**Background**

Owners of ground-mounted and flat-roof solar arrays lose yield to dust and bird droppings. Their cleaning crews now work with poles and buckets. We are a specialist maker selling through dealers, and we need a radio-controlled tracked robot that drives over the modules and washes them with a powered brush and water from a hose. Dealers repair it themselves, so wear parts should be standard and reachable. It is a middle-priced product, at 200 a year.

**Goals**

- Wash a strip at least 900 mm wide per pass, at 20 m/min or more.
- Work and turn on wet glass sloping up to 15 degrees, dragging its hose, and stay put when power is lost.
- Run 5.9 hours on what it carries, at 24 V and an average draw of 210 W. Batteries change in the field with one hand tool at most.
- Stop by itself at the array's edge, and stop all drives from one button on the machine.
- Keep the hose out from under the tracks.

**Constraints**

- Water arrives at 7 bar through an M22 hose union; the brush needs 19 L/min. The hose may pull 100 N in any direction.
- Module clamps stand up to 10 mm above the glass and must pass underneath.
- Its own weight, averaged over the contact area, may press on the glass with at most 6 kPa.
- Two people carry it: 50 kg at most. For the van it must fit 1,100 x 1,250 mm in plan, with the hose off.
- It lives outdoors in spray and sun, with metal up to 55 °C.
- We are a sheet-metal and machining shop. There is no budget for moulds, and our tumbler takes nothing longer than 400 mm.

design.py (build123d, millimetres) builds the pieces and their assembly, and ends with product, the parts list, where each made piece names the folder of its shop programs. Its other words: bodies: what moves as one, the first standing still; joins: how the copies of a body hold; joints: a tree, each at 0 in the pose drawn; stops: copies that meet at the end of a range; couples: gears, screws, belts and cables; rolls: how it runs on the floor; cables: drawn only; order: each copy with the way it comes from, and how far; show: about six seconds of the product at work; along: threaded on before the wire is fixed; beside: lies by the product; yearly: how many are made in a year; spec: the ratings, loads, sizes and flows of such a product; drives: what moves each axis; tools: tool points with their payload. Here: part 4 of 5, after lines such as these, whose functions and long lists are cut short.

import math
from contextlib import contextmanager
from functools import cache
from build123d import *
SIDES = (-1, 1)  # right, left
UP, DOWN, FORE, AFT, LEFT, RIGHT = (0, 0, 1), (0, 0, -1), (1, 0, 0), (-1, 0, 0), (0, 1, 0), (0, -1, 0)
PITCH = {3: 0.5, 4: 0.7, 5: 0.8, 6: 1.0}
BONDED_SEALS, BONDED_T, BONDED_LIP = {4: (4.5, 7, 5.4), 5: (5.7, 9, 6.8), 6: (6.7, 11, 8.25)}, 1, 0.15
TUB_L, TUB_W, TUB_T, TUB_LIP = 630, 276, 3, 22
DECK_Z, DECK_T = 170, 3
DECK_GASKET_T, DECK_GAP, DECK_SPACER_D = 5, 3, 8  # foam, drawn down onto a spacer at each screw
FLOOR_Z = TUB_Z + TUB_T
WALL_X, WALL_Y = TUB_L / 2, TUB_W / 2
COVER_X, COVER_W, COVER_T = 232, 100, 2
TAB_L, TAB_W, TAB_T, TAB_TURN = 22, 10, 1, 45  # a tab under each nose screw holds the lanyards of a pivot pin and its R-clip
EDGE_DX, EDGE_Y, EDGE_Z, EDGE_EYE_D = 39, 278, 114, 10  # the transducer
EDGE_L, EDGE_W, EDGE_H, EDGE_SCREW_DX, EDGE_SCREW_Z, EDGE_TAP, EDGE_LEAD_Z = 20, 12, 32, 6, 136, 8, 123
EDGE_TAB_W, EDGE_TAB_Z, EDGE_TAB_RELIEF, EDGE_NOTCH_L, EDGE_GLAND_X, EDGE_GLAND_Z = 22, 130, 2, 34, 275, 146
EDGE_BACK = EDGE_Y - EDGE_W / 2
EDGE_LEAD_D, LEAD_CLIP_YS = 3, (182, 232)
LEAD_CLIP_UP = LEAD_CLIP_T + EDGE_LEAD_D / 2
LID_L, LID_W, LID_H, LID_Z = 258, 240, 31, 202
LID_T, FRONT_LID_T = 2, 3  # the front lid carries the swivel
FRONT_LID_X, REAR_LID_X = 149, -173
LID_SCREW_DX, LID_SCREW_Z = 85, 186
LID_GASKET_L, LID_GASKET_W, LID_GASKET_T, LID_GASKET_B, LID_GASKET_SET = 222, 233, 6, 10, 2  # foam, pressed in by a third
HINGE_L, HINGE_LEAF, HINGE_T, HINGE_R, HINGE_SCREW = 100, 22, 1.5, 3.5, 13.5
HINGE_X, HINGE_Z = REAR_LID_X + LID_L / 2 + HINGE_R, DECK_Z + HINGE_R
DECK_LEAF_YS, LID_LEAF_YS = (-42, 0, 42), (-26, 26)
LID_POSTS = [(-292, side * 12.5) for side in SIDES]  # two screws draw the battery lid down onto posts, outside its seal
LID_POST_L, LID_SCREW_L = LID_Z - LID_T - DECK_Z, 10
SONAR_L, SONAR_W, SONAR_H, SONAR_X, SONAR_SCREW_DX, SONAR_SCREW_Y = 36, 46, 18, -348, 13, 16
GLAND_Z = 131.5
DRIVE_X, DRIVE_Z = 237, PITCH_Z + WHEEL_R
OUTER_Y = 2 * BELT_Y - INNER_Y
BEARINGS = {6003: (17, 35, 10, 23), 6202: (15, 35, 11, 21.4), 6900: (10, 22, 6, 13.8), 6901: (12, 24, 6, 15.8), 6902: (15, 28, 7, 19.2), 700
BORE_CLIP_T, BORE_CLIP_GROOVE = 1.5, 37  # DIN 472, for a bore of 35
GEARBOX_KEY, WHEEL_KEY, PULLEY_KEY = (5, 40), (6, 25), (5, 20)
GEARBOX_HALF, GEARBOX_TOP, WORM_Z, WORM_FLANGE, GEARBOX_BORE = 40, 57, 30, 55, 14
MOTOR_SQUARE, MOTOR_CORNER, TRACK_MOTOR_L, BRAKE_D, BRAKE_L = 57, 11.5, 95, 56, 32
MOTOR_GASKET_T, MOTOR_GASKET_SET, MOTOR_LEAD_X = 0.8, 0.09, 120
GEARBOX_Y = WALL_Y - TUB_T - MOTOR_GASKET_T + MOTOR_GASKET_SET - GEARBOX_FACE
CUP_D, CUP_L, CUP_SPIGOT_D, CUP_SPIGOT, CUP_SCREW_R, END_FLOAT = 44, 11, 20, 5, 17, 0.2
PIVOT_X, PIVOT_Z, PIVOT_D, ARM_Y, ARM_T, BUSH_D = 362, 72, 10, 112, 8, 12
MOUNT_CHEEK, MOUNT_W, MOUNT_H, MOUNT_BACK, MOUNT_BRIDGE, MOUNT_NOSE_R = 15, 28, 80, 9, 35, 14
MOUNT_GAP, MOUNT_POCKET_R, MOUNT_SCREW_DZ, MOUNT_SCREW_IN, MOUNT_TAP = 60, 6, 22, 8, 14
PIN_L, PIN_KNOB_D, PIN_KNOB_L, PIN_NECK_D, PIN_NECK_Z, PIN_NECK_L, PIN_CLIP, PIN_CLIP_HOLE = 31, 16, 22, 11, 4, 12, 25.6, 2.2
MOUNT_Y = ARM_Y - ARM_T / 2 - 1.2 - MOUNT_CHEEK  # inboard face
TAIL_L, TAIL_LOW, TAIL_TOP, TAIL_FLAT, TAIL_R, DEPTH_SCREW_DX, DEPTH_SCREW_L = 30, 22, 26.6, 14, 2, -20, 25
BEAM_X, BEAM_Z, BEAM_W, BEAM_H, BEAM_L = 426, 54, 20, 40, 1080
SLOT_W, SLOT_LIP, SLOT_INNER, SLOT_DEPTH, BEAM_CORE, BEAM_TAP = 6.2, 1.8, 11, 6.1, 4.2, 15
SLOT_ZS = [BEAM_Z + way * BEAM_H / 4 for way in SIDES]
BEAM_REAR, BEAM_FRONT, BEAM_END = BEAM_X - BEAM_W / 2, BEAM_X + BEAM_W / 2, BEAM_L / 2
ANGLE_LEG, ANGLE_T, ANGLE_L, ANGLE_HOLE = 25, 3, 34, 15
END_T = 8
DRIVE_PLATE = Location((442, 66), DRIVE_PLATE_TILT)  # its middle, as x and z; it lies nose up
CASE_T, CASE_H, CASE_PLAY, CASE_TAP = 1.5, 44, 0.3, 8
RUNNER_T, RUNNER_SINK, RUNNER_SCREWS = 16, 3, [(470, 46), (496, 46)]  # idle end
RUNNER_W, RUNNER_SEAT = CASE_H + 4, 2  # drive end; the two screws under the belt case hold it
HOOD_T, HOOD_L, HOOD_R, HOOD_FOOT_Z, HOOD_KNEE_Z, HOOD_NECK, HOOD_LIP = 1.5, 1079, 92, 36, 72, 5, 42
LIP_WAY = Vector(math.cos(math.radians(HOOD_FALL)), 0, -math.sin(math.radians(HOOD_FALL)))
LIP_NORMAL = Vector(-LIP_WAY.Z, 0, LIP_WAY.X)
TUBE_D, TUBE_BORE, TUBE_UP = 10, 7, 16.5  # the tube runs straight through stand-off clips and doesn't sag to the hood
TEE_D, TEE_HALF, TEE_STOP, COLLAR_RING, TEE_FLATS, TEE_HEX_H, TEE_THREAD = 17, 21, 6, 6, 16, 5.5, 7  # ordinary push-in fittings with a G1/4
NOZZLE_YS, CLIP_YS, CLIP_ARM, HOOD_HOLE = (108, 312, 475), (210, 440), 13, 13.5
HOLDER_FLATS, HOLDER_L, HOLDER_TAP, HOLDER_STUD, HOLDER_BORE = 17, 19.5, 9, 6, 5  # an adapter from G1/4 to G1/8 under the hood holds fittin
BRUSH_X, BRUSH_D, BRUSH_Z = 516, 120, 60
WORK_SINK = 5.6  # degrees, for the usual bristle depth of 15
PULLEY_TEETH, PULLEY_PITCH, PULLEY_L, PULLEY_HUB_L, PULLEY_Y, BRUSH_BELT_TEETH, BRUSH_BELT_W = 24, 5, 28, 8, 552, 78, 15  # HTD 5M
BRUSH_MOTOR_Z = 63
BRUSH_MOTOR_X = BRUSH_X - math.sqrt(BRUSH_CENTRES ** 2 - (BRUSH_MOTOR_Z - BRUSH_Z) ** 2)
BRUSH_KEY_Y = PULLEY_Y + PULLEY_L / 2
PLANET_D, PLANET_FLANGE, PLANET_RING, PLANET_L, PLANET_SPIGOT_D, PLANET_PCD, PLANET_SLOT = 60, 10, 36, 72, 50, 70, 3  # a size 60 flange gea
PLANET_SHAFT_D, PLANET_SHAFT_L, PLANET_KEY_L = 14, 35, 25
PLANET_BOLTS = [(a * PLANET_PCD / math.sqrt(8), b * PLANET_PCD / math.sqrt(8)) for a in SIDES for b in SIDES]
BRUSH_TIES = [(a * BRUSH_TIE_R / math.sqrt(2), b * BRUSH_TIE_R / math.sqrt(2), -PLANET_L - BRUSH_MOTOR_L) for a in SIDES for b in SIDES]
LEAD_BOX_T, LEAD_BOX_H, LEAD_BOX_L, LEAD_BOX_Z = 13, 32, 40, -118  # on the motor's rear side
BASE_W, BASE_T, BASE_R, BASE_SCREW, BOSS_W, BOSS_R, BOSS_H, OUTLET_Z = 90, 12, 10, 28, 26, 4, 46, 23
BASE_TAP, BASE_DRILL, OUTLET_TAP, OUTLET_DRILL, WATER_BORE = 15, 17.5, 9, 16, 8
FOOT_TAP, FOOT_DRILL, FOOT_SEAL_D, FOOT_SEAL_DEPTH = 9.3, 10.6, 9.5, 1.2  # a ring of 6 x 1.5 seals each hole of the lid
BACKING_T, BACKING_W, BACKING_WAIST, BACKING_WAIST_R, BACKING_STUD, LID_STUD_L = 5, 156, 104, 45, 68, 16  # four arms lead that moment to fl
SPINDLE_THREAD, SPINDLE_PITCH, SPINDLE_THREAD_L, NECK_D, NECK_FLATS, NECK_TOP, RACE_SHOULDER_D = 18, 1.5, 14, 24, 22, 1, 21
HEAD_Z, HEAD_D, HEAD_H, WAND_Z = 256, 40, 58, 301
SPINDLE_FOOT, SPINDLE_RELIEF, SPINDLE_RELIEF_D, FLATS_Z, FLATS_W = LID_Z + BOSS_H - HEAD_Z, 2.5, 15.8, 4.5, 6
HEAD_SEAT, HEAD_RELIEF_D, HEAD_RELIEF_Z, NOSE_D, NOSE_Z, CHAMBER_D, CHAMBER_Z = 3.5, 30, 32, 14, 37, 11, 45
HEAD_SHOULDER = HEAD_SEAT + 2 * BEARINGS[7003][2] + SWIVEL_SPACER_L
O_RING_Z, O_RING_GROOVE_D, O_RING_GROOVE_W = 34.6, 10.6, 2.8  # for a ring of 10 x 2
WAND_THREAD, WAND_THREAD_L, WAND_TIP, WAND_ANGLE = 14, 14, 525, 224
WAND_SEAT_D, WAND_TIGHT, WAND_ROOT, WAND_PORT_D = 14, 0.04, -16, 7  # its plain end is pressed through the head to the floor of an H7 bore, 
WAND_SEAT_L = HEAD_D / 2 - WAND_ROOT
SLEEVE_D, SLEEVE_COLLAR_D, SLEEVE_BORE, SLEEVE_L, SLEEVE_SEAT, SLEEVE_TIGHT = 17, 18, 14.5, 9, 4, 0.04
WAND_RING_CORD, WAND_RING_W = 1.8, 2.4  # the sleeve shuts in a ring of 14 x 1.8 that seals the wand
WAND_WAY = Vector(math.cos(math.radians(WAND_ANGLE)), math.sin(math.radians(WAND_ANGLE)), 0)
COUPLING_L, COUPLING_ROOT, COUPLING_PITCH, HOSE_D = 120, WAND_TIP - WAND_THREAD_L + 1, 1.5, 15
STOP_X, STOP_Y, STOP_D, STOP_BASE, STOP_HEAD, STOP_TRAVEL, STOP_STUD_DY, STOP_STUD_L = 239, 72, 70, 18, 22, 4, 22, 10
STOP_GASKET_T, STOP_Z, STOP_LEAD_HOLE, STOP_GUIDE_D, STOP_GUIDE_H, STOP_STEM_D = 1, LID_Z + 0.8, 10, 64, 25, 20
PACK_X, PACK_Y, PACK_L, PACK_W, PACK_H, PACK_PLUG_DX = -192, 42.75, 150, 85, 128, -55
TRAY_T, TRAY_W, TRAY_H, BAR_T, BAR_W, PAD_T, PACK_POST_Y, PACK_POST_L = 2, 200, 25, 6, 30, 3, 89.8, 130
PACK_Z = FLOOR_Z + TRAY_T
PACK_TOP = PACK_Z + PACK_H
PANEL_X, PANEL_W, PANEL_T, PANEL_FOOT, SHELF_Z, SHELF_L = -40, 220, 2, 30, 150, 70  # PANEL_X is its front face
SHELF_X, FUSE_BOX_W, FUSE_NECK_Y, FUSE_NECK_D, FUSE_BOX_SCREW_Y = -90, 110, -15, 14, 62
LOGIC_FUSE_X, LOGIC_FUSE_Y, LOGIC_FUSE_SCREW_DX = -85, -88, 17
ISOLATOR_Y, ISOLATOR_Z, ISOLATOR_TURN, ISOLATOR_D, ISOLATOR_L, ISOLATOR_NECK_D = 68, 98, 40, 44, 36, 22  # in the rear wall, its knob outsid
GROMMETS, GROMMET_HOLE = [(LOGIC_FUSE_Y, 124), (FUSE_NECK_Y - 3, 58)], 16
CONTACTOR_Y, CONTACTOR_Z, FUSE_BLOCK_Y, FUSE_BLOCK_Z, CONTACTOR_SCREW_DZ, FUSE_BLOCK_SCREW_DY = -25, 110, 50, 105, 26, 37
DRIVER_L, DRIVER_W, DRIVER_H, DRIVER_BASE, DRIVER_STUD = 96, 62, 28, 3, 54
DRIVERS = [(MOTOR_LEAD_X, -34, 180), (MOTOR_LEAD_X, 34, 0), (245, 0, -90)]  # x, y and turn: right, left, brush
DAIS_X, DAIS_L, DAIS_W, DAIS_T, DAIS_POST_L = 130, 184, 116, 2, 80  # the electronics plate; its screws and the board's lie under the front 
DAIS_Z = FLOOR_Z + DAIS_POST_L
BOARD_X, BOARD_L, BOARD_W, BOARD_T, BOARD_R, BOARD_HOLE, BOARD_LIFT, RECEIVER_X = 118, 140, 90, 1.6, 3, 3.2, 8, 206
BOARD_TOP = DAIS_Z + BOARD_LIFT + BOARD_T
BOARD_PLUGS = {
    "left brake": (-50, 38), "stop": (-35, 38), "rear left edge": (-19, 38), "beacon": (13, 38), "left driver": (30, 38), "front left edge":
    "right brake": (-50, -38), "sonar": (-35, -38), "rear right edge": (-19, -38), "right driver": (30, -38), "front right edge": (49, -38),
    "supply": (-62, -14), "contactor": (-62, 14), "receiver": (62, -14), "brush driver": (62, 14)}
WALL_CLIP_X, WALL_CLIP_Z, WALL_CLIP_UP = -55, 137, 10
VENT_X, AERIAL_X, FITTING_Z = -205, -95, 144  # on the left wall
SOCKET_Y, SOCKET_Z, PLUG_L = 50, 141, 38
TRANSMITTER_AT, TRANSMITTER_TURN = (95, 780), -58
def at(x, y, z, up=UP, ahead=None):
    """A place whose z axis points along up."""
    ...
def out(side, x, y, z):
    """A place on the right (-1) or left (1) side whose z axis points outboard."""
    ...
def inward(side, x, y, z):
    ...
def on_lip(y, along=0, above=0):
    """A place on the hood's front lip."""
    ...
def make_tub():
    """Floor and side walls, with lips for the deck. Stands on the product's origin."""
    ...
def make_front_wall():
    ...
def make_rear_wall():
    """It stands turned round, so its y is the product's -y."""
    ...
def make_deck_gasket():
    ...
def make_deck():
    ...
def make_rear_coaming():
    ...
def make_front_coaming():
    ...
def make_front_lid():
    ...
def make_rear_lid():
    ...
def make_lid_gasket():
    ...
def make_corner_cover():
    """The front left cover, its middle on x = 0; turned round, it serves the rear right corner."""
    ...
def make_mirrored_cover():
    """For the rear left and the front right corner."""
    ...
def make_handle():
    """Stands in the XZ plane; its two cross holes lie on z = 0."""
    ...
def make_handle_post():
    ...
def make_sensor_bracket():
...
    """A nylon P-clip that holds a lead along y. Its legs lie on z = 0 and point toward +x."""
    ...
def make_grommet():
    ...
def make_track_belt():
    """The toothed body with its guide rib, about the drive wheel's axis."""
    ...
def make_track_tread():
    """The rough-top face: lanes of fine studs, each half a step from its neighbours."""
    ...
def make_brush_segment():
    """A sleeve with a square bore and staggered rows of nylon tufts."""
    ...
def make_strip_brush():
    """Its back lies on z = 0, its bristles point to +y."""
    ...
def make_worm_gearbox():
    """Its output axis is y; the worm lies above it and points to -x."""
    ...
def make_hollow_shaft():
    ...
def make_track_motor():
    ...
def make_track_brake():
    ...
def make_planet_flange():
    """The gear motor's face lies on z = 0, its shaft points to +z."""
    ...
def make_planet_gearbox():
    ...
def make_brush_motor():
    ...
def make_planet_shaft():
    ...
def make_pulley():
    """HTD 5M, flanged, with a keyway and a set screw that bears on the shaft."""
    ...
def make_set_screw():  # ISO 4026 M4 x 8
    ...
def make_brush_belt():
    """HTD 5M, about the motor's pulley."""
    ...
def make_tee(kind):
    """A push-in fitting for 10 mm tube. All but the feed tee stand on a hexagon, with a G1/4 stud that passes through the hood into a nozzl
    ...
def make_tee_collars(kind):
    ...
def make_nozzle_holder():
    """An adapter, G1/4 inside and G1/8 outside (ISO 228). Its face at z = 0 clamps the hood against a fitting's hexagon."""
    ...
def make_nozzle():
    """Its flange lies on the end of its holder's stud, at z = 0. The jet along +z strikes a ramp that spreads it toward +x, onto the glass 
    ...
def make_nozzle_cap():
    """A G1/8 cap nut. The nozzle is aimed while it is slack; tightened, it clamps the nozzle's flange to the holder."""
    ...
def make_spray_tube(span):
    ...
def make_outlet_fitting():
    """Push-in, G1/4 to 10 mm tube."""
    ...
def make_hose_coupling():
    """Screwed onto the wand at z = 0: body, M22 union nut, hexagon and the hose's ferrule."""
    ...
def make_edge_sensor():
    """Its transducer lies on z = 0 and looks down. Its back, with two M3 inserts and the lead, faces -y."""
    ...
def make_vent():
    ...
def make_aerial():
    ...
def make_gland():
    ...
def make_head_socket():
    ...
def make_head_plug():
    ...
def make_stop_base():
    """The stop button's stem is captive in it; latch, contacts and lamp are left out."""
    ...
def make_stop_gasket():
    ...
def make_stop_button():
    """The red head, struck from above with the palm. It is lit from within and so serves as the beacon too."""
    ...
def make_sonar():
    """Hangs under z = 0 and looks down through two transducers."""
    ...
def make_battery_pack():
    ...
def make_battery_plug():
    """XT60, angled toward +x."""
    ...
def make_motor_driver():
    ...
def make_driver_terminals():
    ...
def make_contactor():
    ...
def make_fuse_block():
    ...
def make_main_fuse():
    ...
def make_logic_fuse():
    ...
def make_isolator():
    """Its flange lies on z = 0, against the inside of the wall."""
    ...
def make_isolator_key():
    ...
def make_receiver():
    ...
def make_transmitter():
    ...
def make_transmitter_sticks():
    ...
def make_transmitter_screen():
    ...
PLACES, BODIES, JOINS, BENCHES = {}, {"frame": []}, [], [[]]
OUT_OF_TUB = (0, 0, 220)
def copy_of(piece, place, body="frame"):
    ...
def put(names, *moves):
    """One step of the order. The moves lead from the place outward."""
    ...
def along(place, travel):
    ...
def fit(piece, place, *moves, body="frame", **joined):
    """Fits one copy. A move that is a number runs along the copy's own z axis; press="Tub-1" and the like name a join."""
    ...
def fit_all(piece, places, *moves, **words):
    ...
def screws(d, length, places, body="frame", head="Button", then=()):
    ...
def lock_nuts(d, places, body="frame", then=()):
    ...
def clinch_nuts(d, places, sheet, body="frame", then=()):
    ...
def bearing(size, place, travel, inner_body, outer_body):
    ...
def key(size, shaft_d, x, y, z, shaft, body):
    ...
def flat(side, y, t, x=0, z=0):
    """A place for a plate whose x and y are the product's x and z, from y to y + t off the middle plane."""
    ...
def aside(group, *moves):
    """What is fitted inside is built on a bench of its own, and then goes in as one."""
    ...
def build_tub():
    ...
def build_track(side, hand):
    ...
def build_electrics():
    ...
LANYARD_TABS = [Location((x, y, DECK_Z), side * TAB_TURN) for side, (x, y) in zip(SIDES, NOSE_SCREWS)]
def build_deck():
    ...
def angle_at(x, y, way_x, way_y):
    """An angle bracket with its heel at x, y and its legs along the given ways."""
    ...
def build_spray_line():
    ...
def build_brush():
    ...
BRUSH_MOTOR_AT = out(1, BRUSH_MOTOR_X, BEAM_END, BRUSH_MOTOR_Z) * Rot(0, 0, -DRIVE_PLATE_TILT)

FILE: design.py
def build_head():
    hood_face, end_face, arm_faces = BEAM_FRONT + HOOD_T, BEAM_END + END_T, [ARM_Y + way * ARM_T / 2 for way in SIDES]
    arm_screws = [(side * (y + way * ANGLE_HOLE), z) for side in SIDES for way, y in zip(SIDES, arm_faces) for z in SLOT_ZS]
    fit("Beam", at(BEAM_X, 0, BEAM_Z, RIGHT), body="head")
    for x, up, spots in ((BEAM_REAR + SLOT_LIP, AFT, arm_screws), (BEAM_FRONT - SLOT_LIP, FORE, HOOD_SCREWS + END_ANGLE_SCREWS)):
        for y, z in sorted(spots, key=lambda spot: abs(spot[0])):
            fit("Slot nut", at(x, y, z, up, UP), (0, math.copysign(BEAM_END + 10, y) - y, 0), body="head")
    fit_all("Angle bracket", [angle_at(BEAM_REAR, side * y, -1, side * way) for side in SIDES for way, y in zip(SIDES, arm_faces)], (-30, 0, 0), body="head")
    screws(5, 8, [at(BEAM_REAR - ANGLE_T, y, z, AFT) for y, z in arm_screws], "head")
    for side in SIDES:
        with aside(f"arm {side + 1}", (-40, 0, 0)):
            arm = fit("Head arm", flat(side, arm_faces[0], ARM_T, PIVOT_X, PIVOT_Z), body="head")
            fit("Pivot bush", inward(side, PIVOT_X, arm_faces[0], PIVOT_Z), 12, body="head", press=arm)
        screws(5, 25, [out(side, BEAM_REAR - ANGLE_HOLE, arm_faces[1] + ANGLE_T, z) for z in SLOT_ZS], "head")
        lock_nuts(5, [inward(side, BEAM_REAR - ANGLE_HOLE, arm_faces[0] - ANGLE_T, z) for z in SLOT_ZS], "head", [(-60, 0, 0)])

    fit("Hood", Pos(), (30, 0, 0), body="head")
    fit_all("Washer", [at(hood_face, y, z, FORE) for y, z in HOOD_SCREWS], 10, body="head")
    screws(5, 8, [at(hood_face + 1, y, z, FORE) for y, z in HOOD_SCREWS], "head")
    fit_all("Angle bracket", [angle_at(hood_face, side * BEAM_END, 1, -side) for side in SIDES], (30, 0, 0), body="head")
    screws(5, 10, [at(hood_face + ANGLE_T, y, z, FORE) for y, z in END_ANGLE_SCREWS], "head")
    with aside("spray line", tuple(LIP_NORMAL * 30)):
        build_spray_line()
    under_lip = lambda y, way=0: on_lip(y, way, -HOOD_T) * Rot(180, 0, 0)
    stems = [under_lip(side * y) for side in SIDES for y in NOZZLE_YS]
    fit_all("Nozzle holder", stems, 15, body="head")
    for piece in ("Nozzle", "Nozzle cap"):
        fit_all(piece, [stem * Pos(0, 0, HOLDER_L) for stem in stems], 20, body="head")
    screws(4, 20, [on_lip(side * y, -CLIP_ARM, TUBE_UP - TUBE_D / 2) for side in SIDES for y in CLIP_YS], "head")
    lock_nuts(4, [under_lip(side * y, -CLIP_ARM) for side in SIDES for y in CLIP_YS], "head")

    with aside("brush roller", (0, 0, -130)):
        build_brush()
    with aside("idle end", (0, -60, 0)):
        fit("Idle end plate", flat(-1, BEAM_END, END_T), body="head")
        fit("Brush cup", at(BRUSH_X, -BEAM_END, BRUSH_Z, RIGHT, UP), -10, body="head")
        screws(5, 16, [out(-1, BRUSH_X, end_face, BRUSH_Z - CUP_SCREW_R)], "head")
    on_drive_plate = lambda y: at(0, y, 0, RIGHT) * DRIVE_PLATE
    fit("Drive end plate", on_drive_plate(end_face), -60, body="head")
    for side in SIDES:
        screws(5, 20, [out(side, x, end_face, z) for x in (BEAM_X, END_ANGLE_X) for z in SLOT_ZS], "head")
        lock_nuts(5, [inward(side, END_ANGLE_X, BEAM_END - ANGLE_T, z) for z in SLOT_ZS], "head")

    ties = [copy_of("Motor screw", BRUSH_MOTOR_AT * at(*spot, DOWN), "head") for spot in BRUSH_TIES]
    put([*[copy_of(piece, BRUSH_MOTOR_AT, "head") for piece in ("Planet flange", "Planet gearbox", "Brush motor")], *ties, copy_of("Planet shaft", out(1, BRUSH_MOTOR_X, BEAM_END, BRUSH_MOTOR_Z), "brush drive")], (0, -45, 0))
    screws(5, 25, [BRUSH_MOTOR_AT * Pos(x, y, END_T) for x, y in PLANET_BOLTS], "head")
    lock_nuts(5, [BRUSH_MOTOR_AT * at(x, y, -PLANET_FLANGE, DOWN) for x, y in PLANET_BOLTS], "head")
    key(PULLEY_KEY, PLANET_SHAFT_D, BRUSH_X, BRUSH_KEY_Y, BRUSH_Z, "Drive stub-1", "brush")
    for x, z, body in ((BRUSH_X, BRUSH_Z, "brush"), (BRUSH_MOTOR_X, BRUSH_MOTOR_Z, "brush drive")):
        fit("Brush pulley", out(1, x, PULLEY_Y, z), PULLEY_L + 5, body=body)
        fit("Set screw", at(x - PLANET_SHAFT_D / 2 - 8, PULLEY_Y + PULLEY_HUB_L / 2, z, AFT), 10, body=body)
    loop = at(BRUSH_MOTOR_X, PULLEY_Y + (PULLEY_L + PULLEY_HUB_L) / 2, BRUSH_MOTOR_Z, RIGHT, (BRUSH_X - BRUSH_MOTOR_X, 0, BRUSH_Z - BRUSH_MOTOR_Z))
    BENCHES[-1].append({"put": [copy_of("Brush belt", loop, "head")], "in_place": "wound"})
    fit("Belt case", on_drive_plate(BEAM_END + CASE_H), -CASE_H - 5, body="head")
    case_screws = [on_drive_plate(BEAM_END + END_T / 2) * place * Pos(0, 0, CASE_T + CASE_PLAY) for place in CASE_SCREWS]
    screws(3, 8, case_screws[1:4:2] + case_screws[4:], "head")
    fit("Drive runner", on_drive_plate(BEAM_END + CASE_H), along(case_screws[0], 40), body="head")
    screws(3, 10, [place * Pos(0, 0, RUNNER_SEAT) for place in case_screws[0:3:2]], "head")
    fit("Idle runner", flat(-1, BEAM_END, RUNNER_T), 20, body="head")
    screws(5, 12, [out(-1, x, BEAM_END + RUNNER_T - RUNNER_SINK, z) for x, z in RUNNER_SCREWS], "head")

def hang_head():
    with aside("brush head", (80, 0, 0)):
        build_head()
    for side, hand in zip(SIDES, ("right", "left")):
        shoulder = at(PIVOT_X, side * (ARM_Y + ARM_T / 2 + 0.1), PIVOT_Z, (0, side, 0), DOWN)
        pin = fit("Pivot pin", shoulder, PIN_L + 5)
        fit("R-clip", shoulder * Pos(0, 0, -PIN_CLIP), (0, 0, 40), snap=pin)
        line = lambda z: Pos(PIVOT_X + DEPTH_SCREW_DX, side * ARM_Y, PIVOT_Z + z)
        fit("Nut M6", line(MOUNT_H / 2), 10, body=f"{hand} depth screw")
        screws(6, DEPTH_SCREW_L, [line(TAIL_TOP + DEPTH_SCREW_L)], f"{hand} depth screw", "Hexagon")
    fit("Head plug", at(WALL_X, SOCKET_Y, SOCKET_Z, FORE), 15)


def build_batteries():
    packs = fit_all("Battery pack", [Pos(PACK_X, side * PACK_Y, PACK_Z) for side in SIDES], OUT_OF_TUB)
    with aside("battery clamp", (0, 0, 60)):
        bar = fit("Battery bar", Pos(PACK_X, 0, PACK_Z + PACK_POST_L))
        fit("Battery pad", Pos(PACK_X, 0, PACK_Z + PACK_POST_L - PAD_T), -10, glue=bar)
    fit_all("Thumb screw", [Pos(PACK_X, side * PACK_POST_Y, PACK_Z + PACK_POST_L + BAR_T) for side in SIDES], 60)
    for side, pack in zip(SIDES, packs):
        fit("Battery plug", Pos(PACK_X + PACK_PLUG_DX, side * PACK_Y, PACK_TOP), 60, press=pack)


def build_battery_lid():
    hinge = Pos(HINGE_X, 0, HINGE_Z)
    with aside("battery lid", (0, 0, 40)):
        lid = fit("Rear lid", Pos(REAR_LID_X, 0, LID_Z), body="lid")
        clinch_nuts(4, [at(HINGE_X - HINGE_R - LID_T, y, HINGE_Z + HINGE_SCREW, AFT) for y in LID_LEAF_YS], lid, "lid")
        fit("Lid gasket", Pos(REAR_LID_X, 0, LID_Z - LID_T - LID_GASKET_T), -40, body="lid", glue=lid)
        put([copy_of("Deck leaf", hinge), copy_of("Lid leaf", hinge, "lid")], (20, 0, 0))
        screws(4, 6, [at(HINGE_X - HINGE_R + HINGE_T, y, HINGE_Z + HINGE_SCREW, FORE) for y in LID_LEAF_YS], "lid")
    screws(4, 8, [Pos(HINGE_X + HINGE_SCREW, y, DECK_Z + HINGE_T) for y in DECK_LEAF_YS])
    for hand, (x, y) in zip(("right", "left"), LID_POSTS):
        screws(4, LID_SCREW_L, [Pos(x, y, LID_Z)], f"{hand} lid screw")


def on_wand(radius, drop=0):
    return Vector(FRONT_LID_X, 0, WAND_Z - drop) + WAND_WAY * radius


def along_wand(radius):
    return Plane(on_wand(radius), x_dir=UP, z_dir=WAND_WAY).location


def build_swivel():
    level, width = lambda z: Pos(FRONT_LID_X, 0, HEAD_Z + z), BEARINGS[7003][2]
    fit("Swivel base", Pos(FRONT_LID_X, 0, LID_Z))
    fit_all("Foot O-ring", [Pos(FRONT_LID_X + x, y, LID_Z + FOOT_SEAL_DEPTH / 2) for x, y in THUMB_SCREWS + FOOT_SCREWS], -5)
    fit("Outlet fitting", at(FRONT_LID_X + BOSS_W / 2, 0, LID_Z + OUTLET_Z, FORE), 15)
    with aside("swivel cartridge", (0, 0, 20)):
        spindle = fit("Swivel spindle", level(0))
        lower = bearing(7003, level(HEAD_SEAT), 40, "frame", "swivel")
        fit("Swivel spacer", level(HEAD_SEAT + width), 30, body="swivel")
        upper = bearing(7003, level(HEAD_SHOULDER) * Rot(180, 0, 0), -25, "frame", "swivel")
        JOINS.extend([inner, spindle, "press"] for inner, _ in (lower, upper))
        fit("Circlip 17", level(HEAD_SHOULDER), 15, snap=spindle)
        fit("O-ring", level(O_RING_Z), 10)
        with aside("wand unit", (0, 0, 45)):  # pressed together on the bench, so that no force goes through the bearings
            head = fit("Swivel head", level(0) * Rot(0, 0, WAND_ANGLE), body="swivel")
            fit("Wand", along_wand(WAND_ROOT), WAND_SEAT_L + 5, body="swivel", press=head)
            fit("Wand O-ring", along_wand(HEAD_D / 2 - SLEEVE_SEAT - WAND_RING_W / 2), WAND_TIP, body="swivel")
            fit("Wand sleeve", along_wand(HEAD_D / 2 - SLEEVE_SEAT), WAND_TIP, body="swivel", press=head)
        fit("Bore circlip", level(HEAD_SEAT - BORE_CLIP_T), -30, body="swivel", snap=head)


def build_front_lid():
    under = LID_Z - FRONT_LID_T
    with aside("swivel lid", (0, 0, 40)):
        lid = fit("Front lid", Pos(FRONT_LID_X, 0, LID_Z))
        fit_all("Lid stud", [at(FRONT_LID_X + x, y, LID_Z, DOWN) for x, y in BACKING_STUDS], -20, press=lid)
        fit("Lid gasket", Pos(FRONT_LID_X, 0, under - LID_GASKET_T), -40, glue=lid)
        with aside("swivel unit", (0, 0, 30)):
            build_swivel()
        fit("Backing plate", Pos(FRONT_LID_X, 0, under - BACKING_T), -40)
        screws(5, 16, [at(FRONT_LID_X + x, y, under - BACKING_T, DOWN) for x, y in FOOT_SCREWS])
        lock_nuts(4, [at(FRONT_LID_X + x, y, under - BACKING_T, DOWN) for x, y in BACKING_STUDS])
        fit_all("Thumb O-ring", [Pos(FRONT_LID_X + x, y, LID_Z + BASE_T - FOOT_SEAL_DEPTH / 2) for x, y in THUMB_SCREWS], 5)
        fit_all("Thumb screw", [Pos(FRONT_LID_X + x, y, LID_Z + BASE_T) for x, y in THUMB_SCREWS], 25)
        stop = lambda z: Pos(STOP_X, STOP_Y, z)
        fit("Stop button gasket", stop((LID_Z + STOP_Z - STOP_GASKET_T) / 2), 10)
        put([copy_of("Stop button base", stop(STOP_Z)), copy_of("Stop button", stop(STOP_Z), "button")], (0, 0, 20))
        lock_nuts(4, [at(STOP_X, STOP_Y + way * STOP_STUD_DY, under, DOWN) for way in SIDES])
    screws(4, 12, [out(side, FRONT_LID_X + way * LID_SCREW_DX, LID_W / 2, LID_SCREW_Z) for side in SIDES for way in SIDES])
    fit("Hose coupling", along_wand(COUPLING_ROOT), 20, body="swivel")


build_tub()
build_track(-1, "right")
build_track(1, "left")
build_electrics()
build_deck()
hang_head()
build_batteries()
build_battery_lid()
build_front_lid()
TRANSMITTER = [copy_of(piece, Location((*TRANSMITTER_AT, 0), TRANSMITTER_TURN)) for piece in ("Transmitter", "Transmitter sticks", "Transmitter screen")]
put(TRANSMITTER, (0, 0, 60))


# ---------------------------------------------------------------- cables and hoses

def cable(d, *corners, finish="black rubber", bodies=()):
    """A cable along a polygon whose corners are rounded to a little over three diameters. Bodies name what each leg is fast to, if not the frame."""
    points = [Vector(c) for c in corners]
    ways = [(b - a).normalized() for a, b in zip(points, points[1:])]
    bodies = bodies or ["frame"] * len(ways)
    through = [(bodies[0], points[0], ways[0])]
    for corner, a, b, before, after in zip(points[1:], ways, ways[1:], bodies, bodies[1:]):
        reach = d * max(0.6, 3.3 * math.tan(math.radians(a.get_angle(b)) / 2))
        through += [(before, corner - a * reach, a), (after, corner + b * reach, b)]
    return loose(d, finish, *through, (bodies[-1], points[-1], ways[-1]))


def loose(d, finish, *through):
    return {"d": d, "finish": finish, "through": [[body, [round(v, 2) for v in point], [round(v, 3) for v in Vector(way).normalized()]] for body, point, way in through]}


def to_board(plug, z):
    """The last two corners of a lead that comes down on a plug of the controller board from the height z."""
    x, y = BOARD_PLUGS[plug]
    return (BOARD_X + x, y, z), (BOARD_X + x, y, BOARD_TOP)


def along_wall(side, dy, dz):
    """The corners of a lead that passes forward through a wall clip, beside the switch panel."""
    y, z = side * (WALL_Y - TUB_T - WALL_CLIP_UP + dy), WALL_CLIP_Z - CLIP_ARM + dz
    return (WALL_CLIP_X - 20, y, z), (15, y, z)


def to_isolator(lane, x):
    """The corners of one of three leads that lie side by side on the floor, from under the shelf at x along the left wall and up into the isolator."""
    y, z, rear = TRAY_W / 2 + 6 * (lane + 1), FLOOR_Z + 2.5, TUB_T - WALL_X + ISOLATOR_L - 6 - 8 * lane
    return (x, y, z), (rear, y, z), (rear, ISOLATOR_Y, z), (rear, ISOLATOR_Y, ISOLATOR_Z - ISOLATOR_D / 2)


def from_edge_sensor(end, side):
    """The corners of a lead that passes the notch of a corner cover, rises beside the track, crosses above it in two clips and enters the tub by a gland."""
    sensor_x, x, y, z = end * (COVER_X + EDGE_DX), end * EDGE_GLAND_X, side * (OUTER_Y - 3), DECK_Z - LEAD_CLIP_UP
    return (sensor_x, side * EDGE_BACK, EDGE_LEAD_Z), (sensor_x, y, EDGE_LEAD_Z), (sensor_x, y, z), (sensor_x, side * 172, z), (x, side * 150, EDGE_GLAND_Z), (x, side * 100, EDGE_GLAND_Z)


STRIP_Y, STRIP_X, STRIP_TOP, HARNESS_Z = DRIVERS[1][1] + DRIVER_W / 2 + 5, DRIVERS[2][0] + DRIVER_W / 2 + 5, FLOOR_Z + 22, 152
CONTACTOR_FACE, FUSE_BLOCK_FACE, SHELF_UNDER = PANEL_X + 40, PANEL_X + 26, SHELF_Z - 8
(PLUS_Y, PLUS_Z), (MINUS_Y, MINUS_Z) = GROMMETS
FEED_PORT = on_lip(0, -TEE_HALF - COLLAR_RING, TUBE_UP).position
MOTOR_LEAD = (BRUSH_MOTOR_AT * Pos(-(MOTOR_SQUARE + LEAD_BOX_T) / 2, 0, LEAD_BOX_Z - LEAD_BOX_L / 2)).position

# Supply rails:
#   24 V battery, 40 A: each pack (XT60, 2 x 4 mm2) > a main fuse of its own, 40 A > isolator > stud of the logic fuse > contactor (6 mm2); minus to the fuse block's bus (6 mm2).
#     The isolator is a changeover switch, pack 1 - off - pack 2: the packs are used in turn and are never joined to each other.
#   24 V drives, 40 A: contactor > fuse block (15, 15 and 20 A) > right, left and brush driver (2 x 2.5 mm2; 11, 11 and 17 A at the peak).
#   24 V logic, 3 A: logic fuse, at the source of the thin lead, and the minus bus > controller board.
#   5 V, 1 A: converter on the board > microcontroller, receiver and sonar.
# Loads and inputs:
#   Track motors and brush motor: three phases and Hall sensors in one cable each, from their drivers; the brush cable passes the head socket.
#   Drivers: speed, direction and enable from the board. Brakes, contactor coil and the beacon lamp in the stop button: one transistor output of the board each.
#   Stop button: opens the 24 V that feeds contactor coil and brakes, so the drivers lose their supply and the brakes close.
#   Radio: when its signal fails, the board switches off contactor coil and brakes, with the same effect.
#   Four edge sensors, sonar and receiver: inputs of the board. Aerial: coaxial lead to the receiver.
CABLES = [
    *[loose(4, finish, ("frame", (PACK_X + PACK_PLUG_DX + 15, y, PACK_TOP + 7), FORE), ("frame", (PACK_X + 8, y, PACK_TOP + 21), FORE), ("frame", (SHELF_X - 14, y, SHELF_Z + 18), FORE))
      for side in SIDES for finish, y in (("red rubber", side * PACK_Y + 4), ("black rubber", side * PACK_Y - 4))],  # long enough to lift each plug out and lay it aside
    *[cable(5, (x, FUSE_NECK_Y + 2, SHELF_UNDER), (x, FUSE_NECK_Y + 2, FLOOR_Z + 2.5), *to_isolator(lane, x), finish="red rubber") for lane, x in enumerate((SHELF_X - 3, SHELF_X + 3))],
    cable(5, (LOGIC_FUSE_X - 3, PLUS_Y, SHELF_UNDER), (LOGIC_FUSE_X - 3, PLUS_Y, FLOOR_Z + 2.5), (SHELF_X + 12, 0, FLOOR_Z + 2.5), *to_isolator(2, SHELF_X + 12), finish="red rubber"),
    cable(5, (LOGIC_FUSE_X + 3, PLUS_Y + 2, SHELF_UNDER), (LOGIC_FUSE_X + 3, PLUS_Y + 2, PLUS_Z), (-15, PLUS_Y + 2, PLUS_Z), (-15, CONTACTOR_Y - 18, PLUS_Z), finish="red rubber"),
    cable(5, (-24, CONTACTOR_Y + 18, CONTACTOR_Z), (-24, FUSE_BLOCK_Y - 31, CONTACTOR_Z), finish="red rubber"),
    cable(5, (SHELF_X, MINUS_Y, SHELF_UNDER), (SHELF_X, MINUS_Y, MINUS_Z), (-20, MINUS_Y, MINUS_Z), (-20, 30, MINUS_Z), (-20, 30, FUSE_BLOCK_Z - 25)),
    cable(6, (FUSE_BLOCK_FACE, STRIP_Y, 90), (88, STRIP_Y, 90), (88, STRIP_Y, STRIP_TOP)),
    cable(6, (FUSE_BLOCK_FACE, 32, 90), (12, 32, 90), (12, -STRIP_Y, 90), (88, -STRIP_Y, 90), (88, -STRIP_Y, STRIP_TOP)),
    cable(6, (FUSE_BLOCK_FACE, 26, 99), (STRIP_X, 26, 99), (STRIP_X, 26, STRIP_TOP)),
    cable(2, (LOGIC_FUSE_X + 3, PLUS_Y - 3, SHELF_UNDER), (LOGIC_FUSE_X + 3, PLUS_Y - 3, PLUS_Z), (-5, PLUS_Y - 3, PLUS_Z), (20, -38, 142), *to_board("supply", 142), finish="red rubber"),
    cable(2, (FUSE_BLOCK_FACE, 40, 98), (16, 40, 98), (16, 40, 146), *to_board("supply", 146)),
    cable(3, (CONTACTOR_FACE, -14, 122), (14, -14, 122), (14, -14, HARNESS_Z), *to_board("contactor", HARNESS_Z)),
    cable(4, (STRIP_X, 14, STRIP_TOP), (STRIP_X, 14, 145), *to_board("brush driver", 145)),
    cable(8, (STRIP_X, -25, STRIP_TOP), (STRIP_X, -25, 85), (262, -25, SOCKET_Z), (262, SOCKET_Y, SOCKET_Z), (WALL_X - 15, SOCKET_Y, SOCKET_Z)),
    cable(3, (RECEIVER_X, -14, DAIS_Z + DAIS_T + 15), (RECEIVER_X, -14, 145), *to_board("receiver", 145)),
    *[cable(3, (x, STOP_Y, STOP_Z), (x, STOP_Y, z), (x, -80, z), (100, -80, z), *to_board(plug, z)) for plug, x, z in (("beacon", STOP_X + 2, 176), ("stop", STOP_X - 2, 171))],  # loops that let the lid be lifted
    cable(2, (AERIAL_X, WALL_Y - 11, FITTING_Z), (AERIAL_X, 116, FITTING_Z), (AERIAL_X, 116, 127), *along_wall(1, 0, 2.5), (40, 80, 158), (RECEIVER_X, 5, 158), (RECEIVER_X, 5, DAIS_Z + DAIS_T + 15)),
    cable(3, (SONAR_X + SONAR_L / 2, 0, GLAND_Z), (-279, 0, GLAND_Z), (-279, -120, GLAND_Z - 4), *along_wall(-1, -2, 1), (45, -66, 146), *to_board("sonar", 146)),
    *[lead for side, hand in zip(SIDES, ("right", "left")) for lead in (
        cable(8, (MOTOR_LEAD_X, side * GEARBOX_Y, DRIVE_Z + WORM_Z - MOTOR_SQUARE / 2 - 2), (MOTOR_LEAD_X, side * GEARBOX_Y, STRIP_TOP - 9), (MOTOR_LEAD_X, side * (STRIP_Y + 5), STRIP_TOP - 9)),
        cable(4, (BOARD_X + 30, side * STRIP_Y, STRIP_TOP), (BOARD_X + 30, side * STRIP_Y, 143), *to_board(f"{hand} driver", 143)),
        cable(3, (DRIVE_X - WORM_FLANGE - TRACK_MOTOR_L - BRAKE_L, side * 90, DRIVE_Z + WORM_Z), (40, side * 90, DRIVE_Z + WORM_Z), (40, side * 52, 140), *to_board(f"{hand} brake", 140)),
        cable(EDGE_LEAD_D, *from_edge_sensor(1, side), *to_board(f"front {hand} edge", HARNESS_Z)),
        cable(EDGE_LEAD_D, *from_edge_sensor(-1, side), (-240, side * 108, 128), *along_wall(side, 2, -1.5), (55, side * 84, HARNESS_Z), *to_board(f"rear {hand} edge", HARNESS_Z)))],
    loose(8, "black rubber", ("frame", (WALL_X + PLUG_L, SOCKET_Y, SOCKET_Z), FORE), ("frame", (402, 100, 152), LEFT), ("frame", (368, 190, 135), (-0.3, 1, -0.35)), ("head", (356, 310, 70), (-0.1, 1, -0.3)), ("head", MOTOR_LEAD, LEFT)),
    loose(TUBE_D, "#dde4e8 plastic", ("frame", (FRONT_LID_X + BOSS_W / 2 + 24, 0, LID_Z + OUTLET_Z), FORE), ("frame", (350, 0, 240), FORE), ("head", (505, 0, 198), (1, 0, -0.6)), ("head", FEED_PORT, LIP_WAY)),
    *[loose(1.2, "stainless steel", ("frame", (tab * Pos(TAB_L, 0, TAB_T)).position, FORE), ("frame", (356, side * 124, 128), (0.3, side * 0.1, -1)),
            ("frame", (PIVOT_X, side * (ARM_Y + ARM_T / 2 + 9), PIVOT_Z + PIN_NECK_D / 2), DOWN)) for side, tab in zip(SIDES, LANYARD_TABS)],  # lanyards of the pivot pins
    *[loose(1.2, "stainless steel", ("frame", (tab * Pos(TAB_L, 0, TAB_T)).position, (1, -side * 0.3, 0)), ("frame", (364, side * 96, 140), (0.2, -side * 0.3, -1)),
            ("frame", (PIVOT_X - side * 5, side * (ARM_Y + ARM_T / 2 - PIN_CLIP), PIVOT_Z + 22), DOWN)) for side, tab in zip(SIDES, LANYARD_TABS)],  # and of their R-clips
    loose(HOSE_D, "black rubber", ("swivel", on_wand(COUPLING_ROOT + COUPLING_L), WAND_WAY), ("swivel", on_wand(780, 34), WAND_WAY + Vector(0, 0, -0.42)), ("swivel", on_wand(1200, WAND_Z - HOSE_D / 2), WAND_WAY))]


def copies(piece, shape):
    return [place * shape for place in PLACES[piece]]


if __name__ == "__main__":
    assembly = Compound(children=[
        *copies("Tub", make_tub()),  # Tub
        *copies("Front wall", make_front_wall()),  # Front wall
        *copies("Rear wall", make_rear_wall()),  # Rear wall
        *copies("Head mount", make_head_mount()),  # Head mount
        *copies("Handle", make_handle()),  # Handle
        *copies("Handle post", make_handle_post()),  # Handle post
        *copies("Clip", make_clip(WALL_CLIP_UP)),  # Clip
        *copies("Vent", make_vent()),  # Vent
        *copies("Aerial", make_aerial()),  # Aerial
        *copies("Head socket", make_head_socket()),  # Head socket
        *copies("Sensor bracket", make_sensor_bracket()),  # Sensor bracket
        *copies("Gland", make_gland()),  # Gland
        *copies("Sonar", make_sonar()),  # Sonar
        *copies("Hose bar", make_hose_bar()),  # Hose bar
        *copies("Strip brush", make_strip_brush()),  # Strip brush
        *copies("Inner plate", make_inner_plate()),  # Inner plate
        *copies("Draw block", make_draw_block()),  # Draw block
        *copies("Roller", make_roller()),  # Roller
        *copies("Roller axle", make_roller_axle()),  # Roller axle
        *copies("Plate spacer", make_plate_spacer()),  # Plate spacer
        *copies("Worm gearbox", make_worm_gearbox()),  # Worm gearbox
        *copies("Track motor", make_track_motor()),  # Track motor
        *copies("Track brake", make_track_brake()),  # Track brake
        *copies("Hollow shaft", make_hollow_shaft()),  # Hollow shaft
        *copies("Motor gasket", make_motor_gasket()),  # Motor gasket
        *copies("Bearing housing", make_bearing_housing()),  # Bearing housing
        *copies("Shaft seal", make_shaft_seal()),  # Shaft seal
        *copies("Drive shaft", make_drive_shaft()),  # Drive shaft
        *copies("Drive wheel", make_drive_wheel()),  # Drive wheel
        *copies("Idler", make_idler()),  # Idler
        *copies("Idler axle", make_idler_axle()),  # Idler axle
        *copies("Track belt", make_track_belt()),  # Track belt
        *copies("Track tread", make_track_tread()),  # Track tread
        *copies("Outer plate", make_outer_plate()),  # Outer plate
        *copies("Bearing cup", make_bearing_cup()),  # Bearing cup
        *copies("Axle collar", make_axle_collar()),  # Axle collar
        *copies("Jack block", make_jack_block()),  # Jack block
        *copies("Motor driver", make_motor_driver()),  # Motor driver
        *copies("Driver terminals", make_driver_terminals()),  # Driver terminals
        *copies("Switch panel", make_switch_panel()),  # Switch panel
        *copies("Grommet", make_grommet()),  # Grommet
        *copies("Main fuse", make_main_fuse()),  # Main fuse
        *copies("Logic fuse", make_logic_fuse()),  # Logic fuse
        *copies("Contactor", make_contactor()),  # Contactor
        *copies("Fuse block", make_fuse_block()),  # Fuse block
        *copies("Isolator", make_isolator()),  # Isolator
        *copies("Isolator key", make_isolator_key()),  # Isolator key
        *copies("Plate post", make_hex_post(4, DAIS_POST_L, 12)),  # Plate post
        *copies("Electronics plate", make_electronics_plate()),  # Electronics plate
        *copies("Board standoff", make_board_standoff()),  # Board standoff
        *copies("Controller board", make_controller_board()),  # Controller board
        *copies("Receiver", make_receiver()),  # Receiver
        *copies("Battery tray", make_battery_tray()),  # Battery tray
        *copies("Battery post", make_hex_post(5, PACK_POST_L, 20)),  # Battery post
        *copies("Deck gasket", make_deck_gasket()),  # Deck gasket
        *copies("Deck spacer", make_ring(DECK_SPACER_D, 5.3, DECK_GAP)),  # Deck spacer
        *copies("Deck", make_deck()),  # Deck
        *copies("Front coaming", make_front_coaming()),  # Front coaming
        *copies("Rear coaming", make_rear_coaming()),  # Rear coaming
        *copies("Rivet nut", make_rivet_nut()),  # Rivet nut
        *copies("Lid post", make_hex_post(4, LID_POST_L, 12)),  # Lid post
        *copies("Lanyard tab", make_lanyard_tab()),  # Lanyard tab
        *copies("Corner cover", make_corner_cover()),  # Corner cover
        *copies("Mirrored cover", make_mirrored_cover()),  # Mirrored cover
        *copies("Edge sensor", make_edge_sensor()),  # Edge sensor
        *copies("Cover stud", make_stud(4)),  # Cover stud
        *copies("Lead clip", make_lead_clip()),  # Lead clip
        *copies("Beam", make_beam()),  # Beam
        *copies("Slot nut", make_slot_nut()),  # Slot nut
        *copies("Angle bracket", make_angle_bracket()),  # Angle bracket
        *copies("Head arm", make_head_arm()),  # Head arm
        *copies("Pivot bush", make_pivot_bush()),  # Pivot bush
        *copies("Hood", make_hood()),  # Hood
        *copies("Washer", make_ring(10, 5.3, 1)),  # Washer
        *copies("Feed fitting", make_tee("feed")),  # Feed fitting
        *copies("Feed collars", make_tee_collars("feed")),  # Feed collars
        *copies("Short spray tube", make_spray_tube(NOZZLE_YS[0])),  # Short spray tube
        *copies("Nozzle fitting", make_tee("nozzle")),  # Nozzle fitting
        *copies("Nozzle collars", make_tee_collars("nozzle")),  # Nozzle collars
        *copies("Long spray tube", make_spray_tube(NOZZLE_YS[1] - NOZZLE_YS[0])),  # Long spray tube
        *copies("End spray tube", make_spray_tube(NOZZLE_YS[2] - NOZZLE_YS[1])),  # End spray tube
        *copies("End fitting", make_tee("end")),  # End fitting
        *copies("End collars", make_tee_collars("end")),  # End collars
        *copies("Tube clip", make_clip(TUBE_UP)),  # Tube clip
        *copies("Nozzle holder", make_nozzle_holder()),  # Nozzle holder
        *copies("Nozzle", make_nozzle()),  # Nozzle
        *copies("Nozzle cap", make_nozzle_cap()),  # Nozzle cap
        *copies("Brush core", make_brush_core()),  # Brush core
        *copies("Brush segment", make_brush_segment()),  # Brush segment
        *copies("Idle stub", make_idle_stub()),  # Idle stub
        *copies("Spring pin", make_spring_pin()),  # Spring pin
        *copies("Drive stub", make_drive_stub()),  # Drive stub
        *copies("Idle end plate", make_idle_end_plate()),  # Idle end plate
        *copies("Brush cup", make_bearing_cup()),  # Brush cup
        *copies("Drive end plate", make_drive_end_plate()),  # Drive end plate
        *copies("Planet flange", make_planet_flange()),  # Planet flange
        *copies("Planet gearbox", make_planet_gearbox()),  # Planet gearbox
        *copies("Brush motor", make_brush_motor()),  # Brush motor
        *copies("Motor screw", make_button_screw(3, 8)),  # Motor screw
        *copies("Planet shaft", make_planet_shaft()),  # Planet shaft
        *copies("Brush pulley", make_pulley()),  # Brush pulley
        *copies("Set screw", make_set_screw()),  # Set screw
        *copies("Brush belt", make_brush_belt()),  # Brush belt
        *copies("Belt case", make_belt_case()),  # Belt case
        *copies("Drive runner", make_drive_runner()),  # Drive runner
        *copies("Idle runner", make_idle_runner()),  # Idle runner
        *copies("Pivot pin", make_pivot_pin()),  # Pivot pin
        *copies("R-clip", make_r_clip()),  # R-clip
        *copies("Head plug", make_head_plug()),  # Head plug
        *copies("Battery pack", make_battery_pack()),  # Battery pack
        *copies("Battery bar", make_battery_bar()),  # Battery bar
        *copies("Battery pad", make_battery_pad()),  # Battery pad
        *copies("Thumb screw", make_thumb_screw()),  # Thumb screw
        *copies("Battery plug", make_battery_plug()),  # Battery plug
        *copies("Rear lid", make_rear_lid()),  # Rear lid
        *copies("Lid gasket", make_lid_gasket()),  # Lid gasket
        *copies("Deck leaf", make_hinge_leaf(True)),  # Deck leaf
        *copies("Lid leaf", make_hinge_leaf(False)),  # Lid leaf
        *copies("Front lid", make_front_lid()),  # Front lid
        *copies("Lid stud", make_stud(4, LID_STUD_L)),  # Lid stud
        *copies("Swivel base", make_swivel_base()),  # Swivel base
        *copies("Foot O-ring", make_o_ring(7.5, 1.5)),  # Foot O-ring
        *copies("Outlet fitting", make_outlet_fitting()),  # Outlet fitting
        *copies("Swivel spindle", make_swivel_spindle()),  # Swivel spindle
        *copies("Swivel spacer", make_swivel_spacer()),  # Swivel spacer
        *copies("O-ring", make_o_ring((O_RING_GROOVE_D + NOSE_D) / 2, 2)),  # O-ring
        *copies("Swivel head", make_swivel_head()),  # Swivel head
        *copies("Bore circlip", make_bore_circlip()),  # Bore circlip
        *copies("Wand O-ring", make_o_ring((WAND_SEAT_D + SLEEVE_D) / 2, WAND_RING_CORD)),  # Wand O-ring
        *copies("Wand sleeve", make_wand_sleeve()),  # Wand sleeve
        *copies("Backing plate", make_backing_plate()),  # Backing plate
        *copies("Thumb O-ring", make_o_ring(6.5, 1.5)),  # Thumb O-ring
        *copies("Stop button gasket", make_stop_gasket()),  # Stop button gasket
        *copies("Stop button base", make_stop_base()),  # Stop button base
        *copies("Stop button", make_stop_button()),  # Stop button
        *copies("Wand", make_wand()),  # Wand
        *copies("Hose coupling", make_hose_coupling()),  # Hose coupling
        *copies("Transmitter", make_transmitter()),  # Transmitter
        *copies("Transmitter sticks", make_transmitter_sticks()),  # Transmitter sticks
        *copies("Transmitter screen", make_transmitter_screen()),  # Transmitter screen
        *copies("Button screw M3x8", make_button_screw(3, 8)),  # Button screw M3x8
        *copies("Button screw M3x10", make_button_screw(3, 10)),  # Button screw M3x10
        *copies("Button screw M4x6", make_button_screw(4, 6)),  # Button screw M4x6

        *copies("Button screw M4x8", make_button_screw(4, 8)),  # Button screw M4x8
        *copies("Button screw M4x10", make_button_screw(4, 10)),  # Button screw M4x10
        *copies("Button screw M4x12", make_button_screw(4, 12)),  # Button screw M4x12
        *copies("Button screw M4x16", make_button_screw(4, 16)),  # Button screw M4x16
        *copies("Button screw M4x20", make_button_screw(4, 20)),  # Button screw M4x20
        *copies("Button screw M5x8", make_button_screw(5, 8)),  # Button screw M5x8
        *copies("Button screw M5x10", make_button_screw(5, 10)),  # Button screw M5x10
        *copies("Button screw M5x12", make_button_screw(5, 12)),  # Button screw M5x12
        *copies("Button screw M5x16", make_button_screw(5, 16)),  # Button screw M5x16
        *copies("Button screw M5x20", make_button_screw(5, 20)),  # Button screw M5x20
        *copies("Button screw M5x25", make_button_screw(5, 25)),  # Button screw M5x25
        *copies("Button screw M5x35", make_button_screw(5, 35)),  # Button screw M5x35
        *copies("Button screw M5x50", make_button_screw(5, 50)),  # Button screw M5x50
        *copies("Button screw M6x16", make_button_screw(6, 16)),  # Button screw M6x16
        *copies("Cap screw M6x20", make_cap_screw(6, 20)),  # Cap screw M6x20
        *copies("Circlip 10", make_circlip(10)),  # Circlip 10
        *copies("Circlip 15", make_circlip(15)),  # Circlip 15
        *copies("Circlip 17", make_circlip(17)),  # Circlip 17
        *copies("Circlip 18", make_circlip(18)),  # Circlip 18
        *copies("Clinch nut M4", make_clinch_nut(4)),  # Clinch nut M4
        *copies("Clinch nut M5", make_clinch_nut(5)),  # Clinch nut M5
        *copies("Flange screw M6x16", make_flange_screw(16)),  # Flange screw M6x16
        *copies("Flange screw M6x25", make_flange_screw(25)),  # Flange screw M6x25
        *copies("Hexagon screw M5x35", make_hex_bolt(5, 35)),  # Hexagon screw M5x35
        *copies("Hexagon screw M6x25", make_hex_bolt(6, 25)),  # Hexagon screw M6x25
        *copies("Inner ring 6003", make_inner_ring(6003)),  # Inner ring 6003
        *copies("Inner ring 6202", make_inner_ring(6202)),  # Inner ring 6202
        *copies("Inner ring 6900", make_inner_ring(6900)),  # Inner ring 6900
        *copies("Inner ring 6901", make_inner_ring(6901)),  # Inner ring 6901
        *copies("Inner ring 6902", make_inner_ring(6902)),  # Inner ring 6902
        *copies("Inner ring 7003", make_inner_ring(7003)),  # Inner ring 7003
        *copies("Key 5x20", make_key(*PULLEY_KEY)),  # Key 5x20
        *copies("Key 5x40", make_key(*GEARBOX_KEY)),  # Key 5x40
        *copies("Key 6x25", make_key(*WHEEL_KEY)),  # Key 6x25
        *copies("Lock nut M4", make_lock_nut(4)),  # Lock nut M4
        *copies("Lock nut M5", make_lock_nut(5)),  # Lock nut M5
        *copies("Nut M5", make_plain_nut(5, *NUT_SIZES[5][:2])),  # Nut M5
        *copies("Nut M6", make_plain_nut(6, *NUT_SIZES[6][:2])),  # Nut M6
        *copies("Outer ring 6003", make_outer_ring(6003)),  # Outer ring 6003
        *copies("Outer ring 6202", make_outer_ring(6202)),  # Outer ring 6202
        *copies("Outer ring 6900", make_outer_ring(6900)),  # Outer ring 6900
        *copies("Outer ring 6901", make_outer_ring(6901)),  # Outer ring 6901
        *copies("Outer ring 6902", make_outer_ring(6902)),  # Outer ring 6902
        *copies("Outer ring 7003", make_outer_ring(7003, thrust=True)),  # Outer ring 7003
        *copies("Panel nut M6", make_plain_nut(6, *PANEL_NUTS[6][1:])),  # Panel nut M6
        *copies("Panel nut M12", make_plain_nut(12, *PANEL_NUTS[12][1:])),  # Panel nut M12
        *copies("Panel nut M20", make_plain_nut(20, *PANEL_NUTS[20][1:])),  # Panel nut M20
        *copies("Seal lip M4", make_seal_lip(4)),  # Seal lip M4
        *copies("Seal lip M5", make_seal_lip(5)),  # Seal lip M5
        *copies("Seal lip M6", make_seal_lip(6)),  # Seal lip M6
        *copies("Seal ring M4", make_seal_ring(4)),  # Seal ring M4
        *copies("Seal ring M5", make_seal_ring(5)),  # Seal ring M5
        *copies("Seal ring M6", make_seal_ring(6)),  # Seal ring M6
        *copies("Stud M4", make_stud(4)),  # Stud M4
        *copies("Stud M5", make_stud(5)),  # Stud M5
    ])


def made(material, finish, *pieces, **words):
    return {piece: {"folder": piece.lower().replace(" ", "_"), "material": material, "finish": finish, **words} for piece in pieces}


def bought(name, material, finish, grams=None, *threads, **words):
    return {"bought": name, "material": material, "finish": finish, **({"grams": grams} if grams else {}), **({"threads": list(threads)} if threads else {}), **words}


def standard(name, finish="stainless steel"):
    return {"bought": name, "finish": finish}


def thread(male, d, pitch, start, end):
    """From one point to another, or from one z to another on the piece's axis."""
    point = lambda p: list(p) if isinstance(p, tuple) else [0, 0, p]
    return {"male": male, "d": d, "pitch": pitch, "from": point(start), "to": point(end)}


def hinge(name, on, moves, point, axis=LEFT, **words):
    return {"name": name, "type": "hinge", "on": on, "moves": moves, "at": list(point), "axis": list(axis), **words}


def screw(name, moves, point, d, turn, **words):
    """An upright screw in the frame, which comes out after this many degrees."""
    return {**hinge(name, "frame", moves, point, UP, range=[0, turn], **words), "type": "screw", "pitch": PITCH[d], "comes_out": True}


WORK_TRAVEL = TAIL_TOP * (1 / math.cos(math.radians(WORK_SINK)) - 1) + (2.4 - DEPTH_SCREW_DX) * math.tan(math.radians(WORK_SINK))  # at the rim of the depth screw's tip
WORK_TURN, DEPTH_TURN, DEPTH_SCREW_TURN, LID_SCREW_TURN = [
    math.ceil(360 * travel / PITCH[d]) for d, travel in ((6, WORK_TRAVEL), (6, MOUNT_GAP / 2 - TAIL_TOP), (6, MOUNT_H / 2 - TAIL_TOP + 0.5), (4, LID_SCREW_L + 0.5))]
HOSE_PULL = WAND_WAY * math.cos(math.radians(17)) + Vector(DOWN) * math.sin(math.radians(17))  # a taut hose that meets the glass a metre away
BLACK, ANODISED, STAINLESS = "#2b2d31 paint", "#26282c anodised", "stainless steel"
SHEET, PLATE, PROFILE, FREE_CUTTING = "aluminium 5052-H32", "aluminium 6061-T6", "aluminium 6063-T6", "stainless steel 303"
SCREW_NORMS = {"Button": "ISO7380", "Cap": "ISO4762", "Hexagon": "ISO4017"}
TRACK_UNIT = "brushless worm gear motor 24 V 100 W 3000 rpm, size 30 gearbox 60:1, hollow shaft 14, with Hall sensors and spring brake"
BRUSH_UNIT = "brushless planetary gear motor 24 V 150 W 3000 rpm, gearbox 10:1, flange 60, IP65, with Hall sensors"
TRACK = "timing belt T10 90 x 1350, polyurethane with steel cords, guide rib and rough-top rubber face"
DRIVER, HINGE = "brushless motor driver 24 V 20 A", "butt hinge 100 x 44 x 1.5, aluminium, black"
STOP = "emergency stop button, 70 mm palm head, latching, 24 V 3 A, normally closed, lit by an LED of 24 V 3 W, IP65"
ISOLATOR, RADIO = "battery isolator and changeover switch 1-0-2, 24 V 100 A, break before make, flange mounted, IP67", "radio control transmitter 2.4 GHz, two sticks, with display and battery"
FITTINGS = {"Feed": "push-in tee, 10 mm tube", "Nozzle": f"push-in branch tee for water, 10 mm tube, stud G1/4 x {TEE_THREAD}", "End": f"push-in elbow for water, 10 mm tube, stud G1/4 x {TEE_THREAD}"}
SWIVEL_BEARING = "angular contact ball bearing 7003 AC 2RS, 17 x 35 x 10, 25 degrees, stainless, C0 3 kN"
SEAL_NAMES = {d: f"bonded seal M{d}, {bore} x {outside} x {BONDED_T}, stainless and nitrile" for d, (bore, outside, _) in BONDED_SEALS.items()}
HANDS = list(zip(SIDES, ("right", "left"), (1, 2)))

product = {
    "name": "Tracked solar panel washing robot",
    "yearly": 200,
    "pieces": {
        **made(SHEET, BLACK, "Tub", "Front wall", "Rear wall", "Deck", "Front coaming", "Rear coaming", "Front lid", "Rear lid", "Corner cover", "Mirrored cover", "Sensor bracket", "Hood", "Belt case"),
        **made(SHEET, "aluminium", "Battery tray", "Battery bar", "Switch panel", "Electronics plate"),
        **made(PLATE, ANODISED, "Inner plate", "Outer plate", "Jack block", "Draw block", "Bearing housing", "Bearing cup", "Plate spacer", "Head arm", "Idle end plate", "Drive end plate", "Hose bar"),
        **made(PLATE, ANODISED, "Drive wheel", "Idler", "Roller"),
        **made(PLATE, ANODISED, "Head mount", threads=[thread(False, 6, 1, (DEPTH_SCREW_DX, way * MOUNT_H / 2, ARM_Y - MOUNT_Y), (DEPTH_SCREW_DX, way * MOUNT_GAP / 2, ARM_Y - MOUNT_Y)) for way in SIDES]),
        **made(PLATE, "aluminium", "Brush cup", folder="bearing_cup"),
        **made(PLATE, "aluminium", "Backing plate"),
        **made(PLATE, "aluminium", "Swivel base", threads=[thread(False, SPINDLE_THREAD, SPINDLE_PITCH, BOSS_H, BOSS_H - BASE_TAP)]),
        **made(PLATE, "#1f4fc8 anodised", "Swivel head"),
        **made(PROFILE, ANODISED, "Beam", "Angle bracket"),
        **made(PROFILE, "aluminium", "Brush core"),
        **made(FREE_CUTTING, STAINLESS, "Handle post", "Pivot pin", "Roller axle", "Idler axle", "Axle collar", "Drive shaft", "Idle stub", "Drive stub", "Swivel spacer", "Wand sleeve"),
        **made(FREE_CUTTING, STAINLESS, "Swivel spindle", threads=[thread(True, SPINDLE_THREAD, SPINDLE_PITCH, SPINDLE_FOOT - SPINDLE_RELIEF, SPINDLE_FOOT - SPINDLE_THREAD_L)]),
        **made("stainless steel 304", STAINLESS, "Handle"),
        **made("stainless steel 304", STAINLESS, "Wand", threads=[thread(True, WAND_THREAD, COUPLING_PITCH, WAND_TIP - WAND_ROOT - WAND_THREAD_L, WAND_TIP - WAND_ROOT)]),
        **made("foam", "black foam", "Deck gasket", "Lid gasket", "Battery pad"),  # closed-cell EPDM
        **made("acetal (POM)", "black plastic", "Drive runner", "Idle runner"),
        **made("FR4", "green", "Controller board"),
        **{piece: standard(f"{SCREW_NORMS[piece.split()[0]]} {piece.split()[-1]}") for piece in PLACES if piece.split()[0] in SCREW_NORMS},
        **{f"Lock nut M{d}": standard(f"ISO10511 M{d}") for d in (4, 5)},
        **{f"Nut M{d}": standard(f"ISO4032 M{d}") for d in (5, 6)},
        **{f"Clinch nut M{d}": standard(f"CLINCH M{d}") for d in (4, 5)},
        **{f"Stud M{d}": standard(f"STUD M{d}x12") for d in (4, 5)},
        **{f"{ring} ring {size}": standard(f"BEARING {size} 2RS") for size in BEARINGS if size != 7003 for ring in ("Inner", "Outer")},
        **{f"{ring} ring 7003": bought(SWIVEL_BEARING, "stainless steel 420", STAINLESS, grams) for ring, grams in (("Inner", 12), ("Outer", 28))},
        **{f"Seal ring M{d}": bought(name, "stainless steel 316", STAINLESS) for d, name in SEAL_NAMES.items()},
        **{f"Seal lip M{d}": bought(name, "rubber NBR", "black rubber") for d, name in SEAL_NAMES.items()},
        **{f"Panel nut M{d}": bought(f"thin panel nut M{d}x{pitch}, hexagon {flats}, brass", "brass", "nickel", None, thread(False, d, pitch, 0, height)) for d, (pitch, flats, height) in PANEL_NUTS.items()},
